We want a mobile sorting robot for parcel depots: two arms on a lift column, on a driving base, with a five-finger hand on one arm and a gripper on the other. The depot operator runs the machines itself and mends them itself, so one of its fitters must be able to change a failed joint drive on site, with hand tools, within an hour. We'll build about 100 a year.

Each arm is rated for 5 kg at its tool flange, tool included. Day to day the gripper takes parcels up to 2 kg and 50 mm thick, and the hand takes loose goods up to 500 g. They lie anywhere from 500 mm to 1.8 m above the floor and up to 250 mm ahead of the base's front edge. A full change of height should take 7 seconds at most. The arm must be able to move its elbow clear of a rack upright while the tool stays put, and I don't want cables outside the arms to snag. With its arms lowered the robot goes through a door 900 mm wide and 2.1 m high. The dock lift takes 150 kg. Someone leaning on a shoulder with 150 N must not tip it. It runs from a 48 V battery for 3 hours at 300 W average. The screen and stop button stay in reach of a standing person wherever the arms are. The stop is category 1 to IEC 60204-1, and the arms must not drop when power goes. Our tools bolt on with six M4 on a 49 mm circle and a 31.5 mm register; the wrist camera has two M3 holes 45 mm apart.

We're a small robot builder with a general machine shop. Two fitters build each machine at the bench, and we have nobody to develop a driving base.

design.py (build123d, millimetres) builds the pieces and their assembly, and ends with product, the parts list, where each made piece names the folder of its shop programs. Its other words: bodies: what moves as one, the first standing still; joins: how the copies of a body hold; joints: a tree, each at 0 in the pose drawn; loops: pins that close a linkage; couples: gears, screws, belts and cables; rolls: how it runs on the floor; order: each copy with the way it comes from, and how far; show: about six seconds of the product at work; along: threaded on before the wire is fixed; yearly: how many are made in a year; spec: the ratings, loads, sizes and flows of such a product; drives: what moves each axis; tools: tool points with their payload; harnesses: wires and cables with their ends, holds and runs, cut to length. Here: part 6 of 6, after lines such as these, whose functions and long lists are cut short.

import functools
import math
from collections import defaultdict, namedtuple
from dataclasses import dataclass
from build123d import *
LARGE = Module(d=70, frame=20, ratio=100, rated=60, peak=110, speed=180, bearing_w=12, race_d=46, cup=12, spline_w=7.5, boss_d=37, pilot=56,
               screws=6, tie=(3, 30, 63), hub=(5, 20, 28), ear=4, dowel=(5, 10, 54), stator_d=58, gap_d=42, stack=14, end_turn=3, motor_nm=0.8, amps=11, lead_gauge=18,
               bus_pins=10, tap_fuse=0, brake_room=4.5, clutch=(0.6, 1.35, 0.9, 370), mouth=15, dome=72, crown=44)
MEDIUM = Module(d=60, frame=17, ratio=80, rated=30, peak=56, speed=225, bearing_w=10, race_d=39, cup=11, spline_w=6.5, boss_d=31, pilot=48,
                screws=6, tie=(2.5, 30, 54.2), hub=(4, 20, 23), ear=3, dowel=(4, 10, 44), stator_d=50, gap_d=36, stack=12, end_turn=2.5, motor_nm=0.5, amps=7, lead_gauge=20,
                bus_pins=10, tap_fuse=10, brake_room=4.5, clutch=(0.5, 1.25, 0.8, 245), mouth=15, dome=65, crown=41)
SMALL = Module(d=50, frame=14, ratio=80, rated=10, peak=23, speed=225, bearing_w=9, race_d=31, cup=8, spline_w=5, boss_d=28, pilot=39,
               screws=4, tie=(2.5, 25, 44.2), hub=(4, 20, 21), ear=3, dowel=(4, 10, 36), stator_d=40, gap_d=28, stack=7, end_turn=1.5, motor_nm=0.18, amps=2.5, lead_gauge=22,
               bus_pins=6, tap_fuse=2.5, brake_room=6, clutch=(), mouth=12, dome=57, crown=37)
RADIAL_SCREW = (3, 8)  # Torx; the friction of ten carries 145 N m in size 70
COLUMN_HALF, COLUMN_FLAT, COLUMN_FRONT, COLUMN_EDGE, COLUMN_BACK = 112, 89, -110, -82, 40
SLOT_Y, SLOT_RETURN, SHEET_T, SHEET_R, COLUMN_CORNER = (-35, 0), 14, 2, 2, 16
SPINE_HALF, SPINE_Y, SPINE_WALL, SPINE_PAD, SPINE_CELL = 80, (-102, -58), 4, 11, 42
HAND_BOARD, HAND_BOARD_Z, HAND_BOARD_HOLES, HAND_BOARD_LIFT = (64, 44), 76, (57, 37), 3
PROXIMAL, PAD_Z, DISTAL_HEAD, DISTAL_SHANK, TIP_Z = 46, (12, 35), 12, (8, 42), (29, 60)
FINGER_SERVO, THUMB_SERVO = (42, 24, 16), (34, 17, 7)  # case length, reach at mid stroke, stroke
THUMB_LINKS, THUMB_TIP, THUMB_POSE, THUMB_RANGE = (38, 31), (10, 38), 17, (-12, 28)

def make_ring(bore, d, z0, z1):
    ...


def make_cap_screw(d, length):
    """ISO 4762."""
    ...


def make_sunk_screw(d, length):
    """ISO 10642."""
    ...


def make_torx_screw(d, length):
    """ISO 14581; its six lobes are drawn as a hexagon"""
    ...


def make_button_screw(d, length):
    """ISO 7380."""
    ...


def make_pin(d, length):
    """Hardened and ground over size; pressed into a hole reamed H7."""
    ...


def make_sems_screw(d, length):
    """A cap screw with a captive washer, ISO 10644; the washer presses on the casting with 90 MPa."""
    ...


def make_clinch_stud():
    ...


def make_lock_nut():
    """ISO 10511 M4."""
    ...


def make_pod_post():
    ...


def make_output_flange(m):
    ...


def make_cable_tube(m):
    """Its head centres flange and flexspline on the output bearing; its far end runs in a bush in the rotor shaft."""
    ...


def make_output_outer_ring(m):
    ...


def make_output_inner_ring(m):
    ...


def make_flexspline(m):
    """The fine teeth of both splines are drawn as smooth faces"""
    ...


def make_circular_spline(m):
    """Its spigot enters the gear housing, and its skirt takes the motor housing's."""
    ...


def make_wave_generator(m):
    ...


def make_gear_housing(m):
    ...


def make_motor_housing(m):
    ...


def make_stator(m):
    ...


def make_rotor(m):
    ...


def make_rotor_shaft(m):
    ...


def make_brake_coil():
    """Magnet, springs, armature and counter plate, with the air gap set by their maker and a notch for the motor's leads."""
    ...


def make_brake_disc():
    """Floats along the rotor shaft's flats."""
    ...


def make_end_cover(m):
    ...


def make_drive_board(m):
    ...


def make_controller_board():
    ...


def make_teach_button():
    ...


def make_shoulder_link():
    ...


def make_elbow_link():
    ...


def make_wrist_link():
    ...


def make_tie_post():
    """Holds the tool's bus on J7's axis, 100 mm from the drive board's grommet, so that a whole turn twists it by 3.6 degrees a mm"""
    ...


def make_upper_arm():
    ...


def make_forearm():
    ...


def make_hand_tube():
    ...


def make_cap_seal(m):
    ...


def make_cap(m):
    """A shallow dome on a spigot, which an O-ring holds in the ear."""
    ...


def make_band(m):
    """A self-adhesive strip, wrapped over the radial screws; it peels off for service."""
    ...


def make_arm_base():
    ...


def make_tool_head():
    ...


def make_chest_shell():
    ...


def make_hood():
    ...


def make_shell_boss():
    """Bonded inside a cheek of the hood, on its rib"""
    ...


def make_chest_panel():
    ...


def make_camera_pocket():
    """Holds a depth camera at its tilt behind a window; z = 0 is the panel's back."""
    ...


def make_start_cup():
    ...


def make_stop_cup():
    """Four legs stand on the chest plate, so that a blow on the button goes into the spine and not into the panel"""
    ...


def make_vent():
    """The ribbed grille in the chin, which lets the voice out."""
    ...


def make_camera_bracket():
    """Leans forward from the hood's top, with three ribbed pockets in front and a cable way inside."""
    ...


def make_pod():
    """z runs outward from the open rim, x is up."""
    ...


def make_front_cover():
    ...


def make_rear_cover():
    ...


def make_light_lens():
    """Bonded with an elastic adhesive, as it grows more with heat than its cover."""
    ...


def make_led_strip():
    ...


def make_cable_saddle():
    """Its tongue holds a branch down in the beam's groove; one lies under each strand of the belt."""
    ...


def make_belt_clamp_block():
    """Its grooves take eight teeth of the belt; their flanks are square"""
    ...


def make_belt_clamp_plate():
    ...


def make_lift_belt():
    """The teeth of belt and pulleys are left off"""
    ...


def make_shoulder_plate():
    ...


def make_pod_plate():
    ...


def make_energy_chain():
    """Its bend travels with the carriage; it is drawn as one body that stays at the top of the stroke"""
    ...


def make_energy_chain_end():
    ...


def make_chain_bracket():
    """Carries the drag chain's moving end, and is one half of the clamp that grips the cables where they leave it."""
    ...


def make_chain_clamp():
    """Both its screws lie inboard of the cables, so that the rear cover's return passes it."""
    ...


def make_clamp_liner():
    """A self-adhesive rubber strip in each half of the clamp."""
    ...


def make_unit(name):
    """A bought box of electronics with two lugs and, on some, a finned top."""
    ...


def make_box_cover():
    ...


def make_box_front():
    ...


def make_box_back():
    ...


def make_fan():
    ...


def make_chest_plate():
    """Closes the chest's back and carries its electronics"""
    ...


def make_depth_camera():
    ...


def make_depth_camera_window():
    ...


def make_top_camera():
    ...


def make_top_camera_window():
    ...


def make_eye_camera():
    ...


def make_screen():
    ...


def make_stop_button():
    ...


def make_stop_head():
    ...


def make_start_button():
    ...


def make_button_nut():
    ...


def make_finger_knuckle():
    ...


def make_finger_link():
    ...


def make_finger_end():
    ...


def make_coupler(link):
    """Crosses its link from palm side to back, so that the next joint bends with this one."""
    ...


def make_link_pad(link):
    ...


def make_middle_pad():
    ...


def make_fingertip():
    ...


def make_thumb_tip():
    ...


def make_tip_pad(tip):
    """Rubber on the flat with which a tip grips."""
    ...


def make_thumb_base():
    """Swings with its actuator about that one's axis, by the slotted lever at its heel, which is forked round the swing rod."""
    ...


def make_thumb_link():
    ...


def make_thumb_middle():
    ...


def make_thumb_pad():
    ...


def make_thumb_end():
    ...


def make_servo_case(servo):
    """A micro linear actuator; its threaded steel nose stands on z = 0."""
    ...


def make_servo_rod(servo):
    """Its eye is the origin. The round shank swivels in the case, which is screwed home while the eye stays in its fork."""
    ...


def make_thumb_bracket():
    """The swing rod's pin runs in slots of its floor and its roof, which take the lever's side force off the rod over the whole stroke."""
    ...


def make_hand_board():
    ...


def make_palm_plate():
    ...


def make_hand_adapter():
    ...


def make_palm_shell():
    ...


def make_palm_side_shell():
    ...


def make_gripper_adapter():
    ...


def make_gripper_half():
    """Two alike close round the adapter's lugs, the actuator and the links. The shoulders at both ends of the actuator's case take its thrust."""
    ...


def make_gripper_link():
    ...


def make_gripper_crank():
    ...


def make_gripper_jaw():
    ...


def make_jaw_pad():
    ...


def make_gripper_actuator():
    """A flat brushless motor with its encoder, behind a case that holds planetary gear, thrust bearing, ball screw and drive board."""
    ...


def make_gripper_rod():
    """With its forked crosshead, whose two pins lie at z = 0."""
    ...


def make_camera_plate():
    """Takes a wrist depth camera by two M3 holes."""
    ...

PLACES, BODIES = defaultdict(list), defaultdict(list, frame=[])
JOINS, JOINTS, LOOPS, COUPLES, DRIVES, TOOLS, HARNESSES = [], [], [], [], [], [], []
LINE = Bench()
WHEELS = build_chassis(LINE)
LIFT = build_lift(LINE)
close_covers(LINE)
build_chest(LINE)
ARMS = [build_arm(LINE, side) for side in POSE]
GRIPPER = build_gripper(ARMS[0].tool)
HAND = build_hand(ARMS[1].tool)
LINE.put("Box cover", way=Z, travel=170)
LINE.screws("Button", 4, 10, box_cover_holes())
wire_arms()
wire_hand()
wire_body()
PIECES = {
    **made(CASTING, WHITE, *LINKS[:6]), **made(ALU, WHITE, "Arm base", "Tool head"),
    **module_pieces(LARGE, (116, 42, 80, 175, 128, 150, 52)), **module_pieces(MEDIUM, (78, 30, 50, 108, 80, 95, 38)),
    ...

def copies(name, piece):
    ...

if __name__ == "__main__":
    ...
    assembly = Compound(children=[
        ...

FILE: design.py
        *copies("Belt clamp block", make_belt_clamp_block()),  # Belt clamp block
        *copies("Lift belt", make_lift_belt()),  # Lift belt
        *copies("Belt clamp plate", make_belt_clamp_plate()),  # Belt clamp plate
        *copies("Chain bracket", make_chain_bracket()),  # Chain bracket
        *copies("Chain clamp", make_chain_clamp()),  # Chain clamp
        *copies("Clamp liner", make_clamp_liner()),  # Clamp liner
        *copies("Cable saddle", make_cable_saddle()),  # Cable saddle
        *copies("Insert M4", make_ring(4, 5, -6, 0)),  # Insert M4
        *copies("Energy chain", make_energy_chain()),  # Energy chain
        *copies("Energy chain end", make_energy_chain_end()),  # Energy chain end
        *copies("LED strip", make_led_strip()),  # LED strip
        *copies("Rear cover", make_rear_cover()),  # Rear cover
        *copies("Box front", make_box_front()),  # Box front
        *copies("Drive converter", make_unit("Drive converter")),  # Drive converter
        *copies("Logic converter", make_unit("Logic converter")),  # Logic converter
        *copies("Safety relay", make_unit("Safety relay")),  # Safety relay
        *copies("Contactor", make_unit("Contactor")),  # Contactor
        *copies("Fuse block", make_unit("Fuse block")),  # Fuse block
        *copies("Computer", make_unit("Computer")),  # Computer
        *copies("Shunt regulator", make_unit("Shunt regulator")),  # Shunt regulator
        *copies("Ethernet switch", make_unit("Ethernet switch")),  # Ethernet switch
        *copies("Box back", make_box_back()),  # Box back
        *copies("Fan", make_fan()),  # Fan
        *copies("Front cover", make_front_cover()),  # Front cover
        *copies("Light lens", make_light_lens()),  # Light lens
        *copies("Cover spacer", make_ring(5.3, 10, 0, SPINE_Y[0] - COLUMN_FRONT - SHEET_T)),  # Cover spacer
        *copies("Chest plate", make_chest_plate()),  # Chest plate
        *copies("Clinch stud", make_clinch_stud()),  # Clinch stud
        *copies("USB hub", make_unit("USB hub")),  # USB hub
        *copies("Lock nut", make_lock_nut()),  # Lock nut
        *copies("Voice module", make_unit("Voice module")),  # Voice module
        *copies("Chest panel", make_chest_panel()),  # Chest panel
        *copies("Camera pocket", make_camera_pocket()),  # Camera pocket
        *copies("Depth camera", make_depth_camera()),  # Depth camera
        *copies("Depth camera window", make_depth_camera_window()),  # Depth camera window
        *copies("Start cup", make_start_cup()),  # Start cup
        *copies("Start button", make_start_button()),  # Start button
        *copies("Button nut", make_button_nut()),  # Button nut
        *copies("Stop cup", make_stop_cup()),  # Stop cup
        *copies("Emergency stop button", make_stop_button()),  # Emergency stop button
        *copies("Emergency stop head", make_stop_head()),  # Emergency stop head
        *copies("Vent", make_vent()),  # Vent
        *copies("Hood", make_hood()),  # Hood
        *copies("Shell boss", make_shell_boss()),  # Shell boss
        *copies("Screen", make_screen()),  # Screen
        *copies("Eye camera", make_eye_camera()),  # Eye camera
        *copies("Camera bracket", make_camera_bracket()),  # Camera bracket
        *copies("Top camera", make_top_camera()),  # Top camera
        *copies("Top camera window", make_top_camera_window()),  # Top camera window
        *copies("Chest shell", make_chest_shell()),  # Chest shell
        *copies("Arm base", make_arm_base()),  # Arm base
        *copies("Controller board", make_controller_board()),  # Controller board
        *copies("Shoulder plate", make_shoulder_plate()),  # Shoulder plate
        *copies("Pod post", make_pod_post()),  # Pod post
        *copies("Pod plate", make_pod_plate()),  # Pod plate
        *copies("Pod", make_pod()),  # Pod
        *copies("Band 70", make_band(LARGE)),  # Band 70
        *copies("Shoulder link", make_shoulder_link()),  # Shoulder link
        *copies("Upper arm", make_upper_arm()),  # Upper arm
        *copies("Motor housing 60", make_motor_housing(MEDIUM)),  # Motor housing 60
        *copies("Stator 60", make_stator(MEDIUM)),  # Stator 60
        *copies("Rotor shaft 60", make_rotor_shaft(MEDIUM)),  # Rotor shaft 60
        *copies("Rotor 60", make_rotor(MEDIUM)),  # Rotor 60
        *copies("End cover 60", make_end_cover(MEDIUM)),  # End cover 60
        *copies("Wave generator 60", make_wave_generator(MEDIUM)),  # Wave generator 60
        *copies("Flexspline 60", make_flexspline(MEDIUM)),  # Flexspline 60
        *copies("Circular spline 60", make_circular_spline(MEDIUM)),  # Circular spline 60
        *copies("Gear housing 60", make_gear_housing(MEDIUM)),  # Gear housing 60
        *copies("Output bearing outer ring 60", make_output_outer_ring(MEDIUM)),  # Output bearing outer ring 60
        *copies("Output bearing inner ring 60", make_output_inner_ring(MEDIUM)),  # Output bearing inner ring 60
        *copies("Output flange 60", make_output_flange(MEDIUM)),  # Output flange 60
        *copies("Cable tube 60", make_cable_tube(MEDIUM)),  # Cable tube 60
        *copies("Drive board 60", make_drive_board(MEDIUM)),  # Drive board 60
        *copies("Band 60", make_band(MEDIUM)),  # Band 60
        *copies("Elbow link", make_elbow_link()),  # Elbow link
        *copies("Forearm", make_forearm()),  # Forearm
        *copies("Motor housing 50", make_motor_housing(SMALL)),  # Motor housing 50
        *copies("Stator 50", make_stator(SMALL)),  # Stator 50
        *copies("Rotor shaft 50", make_rotor_shaft(SMALL)),  # Rotor shaft 50
        *copies("Rotor 50", make_rotor(SMALL)),  # Rotor 50
        *copies("End cover 50", make_end_cover(SMALL)),  # End cover 50
        *copies("Brake coil", make_brake_coil()),  # Brake coil
        *copies("Brake disc", make_brake_disc()),  # Brake disc
        *copies("Wave generator 50", make_wave_generator(SMALL)),  # Wave generator 50
        *copies("Flexspline 50", make_flexspline(SMALL)),  # Flexspline 50
        *copies("Circular spline 50", make_circular_spline(SMALL)),  # Circular spline 50
        *copies("Gear housing 50", make_gear_housing(SMALL)),  # Gear housing 50
        *copies("Output bearing outer ring 50", make_output_outer_ring(SMALL)),  # Output bearing outer ring 50
        *copies("Output bearing inner ring 50", make_output_inner_ring(SMALL)),  # Output bearing inner ring 50
        *copies("Output flange 50", make_output_flange(SMALL)),  # Output flange 50
        *copies("Cable tube 50", make_cable_tube(SMALL)),  # Cable tube 50
        *copies("Drive board 50", make_drive_board(SMALL)),  # Drive board 50
        *copies("Band 50", make_band(SMALL)),  # Band 50
        *copies("Wrist link", make_wrist_link()),  # Wrist link
        *copies("Hand tube", make_hand_tube()),  # Hand tube
        *copies("Tie post", make_tie_post()),  # Tie post
        *copies("Tool head", make_tool_head()),  # Tool head
        *copies("Cap 70", make_cap(LARGE)),  # Cap 70
        *copies("Cap seal 70", make_cap_seal(LARGE)),  # Cap seal 70
        *copies("Cap 60", make_cap(MEDIUM)),  # Cap 60
        *copies("Cap seal 60", make_cap_seal(MEDIUM)),  # Cap seal 60
        *copies("Cap 50", make_cap(SMALL)),  # Cap 50
        *copies("Cap seal 50", make_cap_seal(SMALL)),  # Cap seal 50
        *copies("Teach button", make_teach_button()),  # Teach button
        *copies("Gripper adapter", make_gripper_adapter()),  # Gripper adapter
        *copies("Gripper actuator", make_gripper_actuator()),  # Gripper actuator
        *copies("Gripper actuator rod", make_gripper_rod()),  # Gripper actuator rod
        *copies("Gripper crank", make_gripper_crank()),  # Gripper crank
        *copies("Gripper jaw", make_gripper_jaw()),  # Gripper jaw
        *copies("Jaw pad", make_jaw_pad()),  # Jaw pad
        *copies("Gripper link", make_gripper_link()),  # Gripper link
        *copies("Gripper half", make_gripper_half()),  # Gripper half
        *copies("Camera plate", make_camera_plate()),  # Camera plate
        *copies("Hand adapter", make_hand_adapter()),  # Hand adapter
        *copies("Palm plate", make_palm_plate()),  # Palm plate
        *copies("Thumb bracket", make_thumb_bracket()),  # Thumb bracket
        *copies("Thumb link", make_thumb_link()),  # Thumb link
        *copies("Thumb pad", make_link_pad(THUMB_LINKS[0])),  # Thumb pad
        *copies("Thumb outer coupler", make_coupler(THUMB_LINKS[1])),  # Thumb outer coupler
        *copies("Thumb end", make_thumb_end()),  # Thumb end
        *copies("Thumb coupler", make_coupler(THUMB_LINKS[0])),  # Thumb coupler
        *copies("Thumb middle", make_thumb_middle()),  # Thumb middle
        *copies("Thumb middle pad", make_thumb_pad()),  # Thumb middle pad
        *copies("Thumb tip", make_thumb_tip()),  # Thumb tip
        *copies("Thumb tip pad", make_tip_pad(make_thumb_tip())),  # Thumb tip pad
        *copies("Thumb base", make_thumb_base()),  # Thumb base
        *copies("Thumb actuator", make_servo_case(THUMB_SERVO)),  # Thumb actuator
        *copies("Thumb actuator rod", make_servo_rod(THUMB_SERVO)),  # Thumb actuator rod
        *copies("Finger actuator", make_servo_case(FINGER_SERVO)),  # Finger actuator
        *copies("Finger actuator rod", make_servo_rod(FINGER_SERVO)),  # Finger actuator rod
        *copies("Finger knuckle", make_finger_knuckle()),  # Finger knuckle
        *copies("Finger link", make_finger_link()),  # Finger link
        *copies("Finger pad", make_link_pad(PROXIMAL)),  # Finger pad
        *copies("Finger coupler", make_coupler(PROXIMAL)),  # Finger coupler
        *copies("Finger end", make_finger_end()),  # Finger end
        *copies("Finger middle pad", make_middle_pad()),  # Finger middle pad
        *copies("Fingertip", make_fingertip()),  # Fingertip
        *copies("Fingertip pad", make_tip_pad(make_fingertip())),  # Fingertip pad
        *copies("Board spacer", make_ring(2.2, 4, 0, HAND_BOARD_LIFT)),  # Board spacer
        *copies("Hand board", make_hand_board()),  # Hand board
        *copies("Palm shell", make_palm_shell()),  # Palm shell
        *copies("Palm side shell", make_palm_side_shell()),  # Palm side shell
        *copies("Box cover", make_box_cover()),  # Box cover
        *copies("Button screw M3x5", make_button_screw(3, 5)),  # Button screw M3x5
        *copies("Button screw M4x10", make_button_screw(4, 10)),  # Button screw M4x10
        *copies("Button screw M4x16", make_button_screw(4, 16)),  # Button screw M4x16
        *copies("Button screw M4x8", make_button_screw(4, 8)),  # Button screw M4x8
        *copies("Button screw M5x12", make_button_screw(5, 12)),  # Button screw M5x12
        *copies("Button screw M5x20", make_button_screw(5, 20)),  # Button screw M5x20
        *copies("Cap screw M2.5x25", make_cap_screw(2.5, 25)),  # Cap screw M2.5x25
        *copies("Cap screw M2.5x30", make_cap_screw(2.5, 30)),  # Cap screw M2.5x30
        *copies("Cap screw M2.5x6", make_cap_screw(2.5, 6)),  # Cap screw M2.5x6
        *copies("Cap screw M2x10", make_cap_screw(2, 10)),  # Cap screw M2x10
        *copies("Cap screw M2x16", make_cap_screw(2, 16)),  # Cap screw M2x16
        *copies("Cap screw M2x8", make_cap_screw(2, 8)),  # Cap screw M2x8
        *copies("Cap screw M3x10", make_cap_screw(3, 10)),  # Cap screw M3x10
        *copies("Cap screw M3x25", make_cap_screw(3, 25)),  # Cap screw M3x25
        *copies("Cap screw M3x30", make_cap_screw(3, 30)),  # Cap screw M3x30
        *copies("Cap screw M4x12", make_cap_screw(4, 12)),  # Cap screw M4x12
        *copies("Cap screw M4x20", make_cap_screw(4, 20)),  # Cap screw M4x20
        *copies("Cap screw M4x30", make_cap_screw(4, 30)),  # Cap screw M4x30
        *copies("Cap screw M5x16", make_cap_screw(5, 16)),  # Cap screw M5x16
        *copies("Cap screw M5x20", make_cap_screw(5, 20)),  # Cap screw M5x20
        *copies("Cap screw M6x20", make_cap_screw(6, 20)),  # Cap screw M6x20
        *copies("Cap screw M6x35", make_cap_screw(6, 35)),  # Cap screw M6x35
        *copies("Cap screw M6x55", make_cap_screw(6, 55)),  # Cap screw M6x55
        *copies("Cap screw M8x25", make_cap_screw(8, 25)),  # Cap screw M8x25
        *copies("Cap screw M8x40", make_cap_screw(8, 40)),  # Cap screw M8x40
        *copies("Pin 2x16", make_pin(2, 16)),  # Pin 2x16
        *copies("Pin 2x6", make_pin(2, 6)),  # Pin 2x6
        *copies("Pin 3x14", make_pin(3, 14)),  # Pin 3x14
        *copies("Pin 3x18", make_pin(3, 18)),  # Pin 3x18
        *copies("Pin 3x30", make_pin(3, 30)),  # Pin 3x30
        *copies("Pin 3x6", make_pin(3, 6)),  # Pin 3x6
        *copies("Pin 4x10", make_pin(4, 10)),  # Pin 4x10
        *copies("Pin 5x10", make_pin(5, 10)),  # Pin 5x10
        *copies("Sems screw M3x10", make_sems_screw(3, 10)),  # Sems screw M3x10
        *copies("Sems screw M4x12", make_sems_screw(4, 12)),  # Sems screw M4x12
        *copies("Sunk screw M2.5x10", make_sunk_screw(2.5, 10)),  # Sunk screw M2.5x10
        *copies("Sunk screw M2x6", make_sunk_screw(2, 6)),  # Sunk screw M2x6
        *copies("Sunk screw M4x12", make_sunk_screw(4, 12)),  # Sunk screw M4x12
        *copies("Sunk screw M4x16", make_sunk_screw(4, 16)),  # Sunk screw M4x16
        *copies("Sunk screw M5x16", make_sunk_screw(5, 16)),  # Sunk screw M5x16
        *copies("Sunk screw M6x25", make_sunk_screw(6, 25)),  # Sunk screw M6x25
        *copies("Torx screw M3x8", make_torx_screw(*RADIAL_SCREW)),  # Torx screw M3x8
    ])

FINGERS = ("index finger", "middle finger", "ring finger", "little finger")


def posture(seconds, roll=0, lift=0, left=(0,) * 7, right=(0,) * 7, jaws=0, fingers=0, thumb=(0, 0)):
    arms = {f"{side} J{k}": angle for side, angles in (("left", left), ("right", right)) for k, angle in enumerate(angles, 1)}
    return {"move": {"roll": roll, "lift": lift, **arms, "gripper": jaws, **dict.fromkeys(FINGERS, fingers), "thumb swing": thumb[0], "thumb": thumb[1]}, "seconds": seconds}


AHEAD = {"roll": 200, "left": (-67, 22, -11, -88, -42, 18, 73), "right": (-46, 34, 31, -11, 78, 40, -30)}
ASIDE = {"roll": 200, "left": (-81, 67, -25, -104, -69, 21, 82), "right": (-26, 6, 13, -29, 61, 38, -16)}
OPEN, HOLDING = {"jaws": 44, "thumb": (-10, -25)}, {"jaws": 14, "fingers": 35, "thumb": (0, -12)}
product = {
    "name": "Dual-arm mobile manipulator robot on a lift column, with five-finger hand and gripper",
    "yearly": 100,
    "pieces": PIECES, "bodies": dict(BODIES), "joins": JOINS, "joints": JOINTS, "loops": LOOPS, "couples": COUPLES,
    "drives": DRIVES, "tools": TOOLS, "harnesses": HARNESSES, "order": LINE.steps,
    "rolls": {"along": [0, -1, 0], "wheels": WHEELS},
    "show": [posture(1.6, **AHEAD, **OPEN), posture(3.1, lift=-460, **AHEAD, **OPEN), posture(0.8, lift=-460, **AHEAD, **HOLDING),
             posture(1.6, lift=-230, **ASIDE, **HOLDING), posture(0.8, lift=-230, **ASIDE, **OPEN), posture(1.8)],
    "spec": {"grams": 130000, "volts": 48, "watts": 300, "run_hours": 3},
}
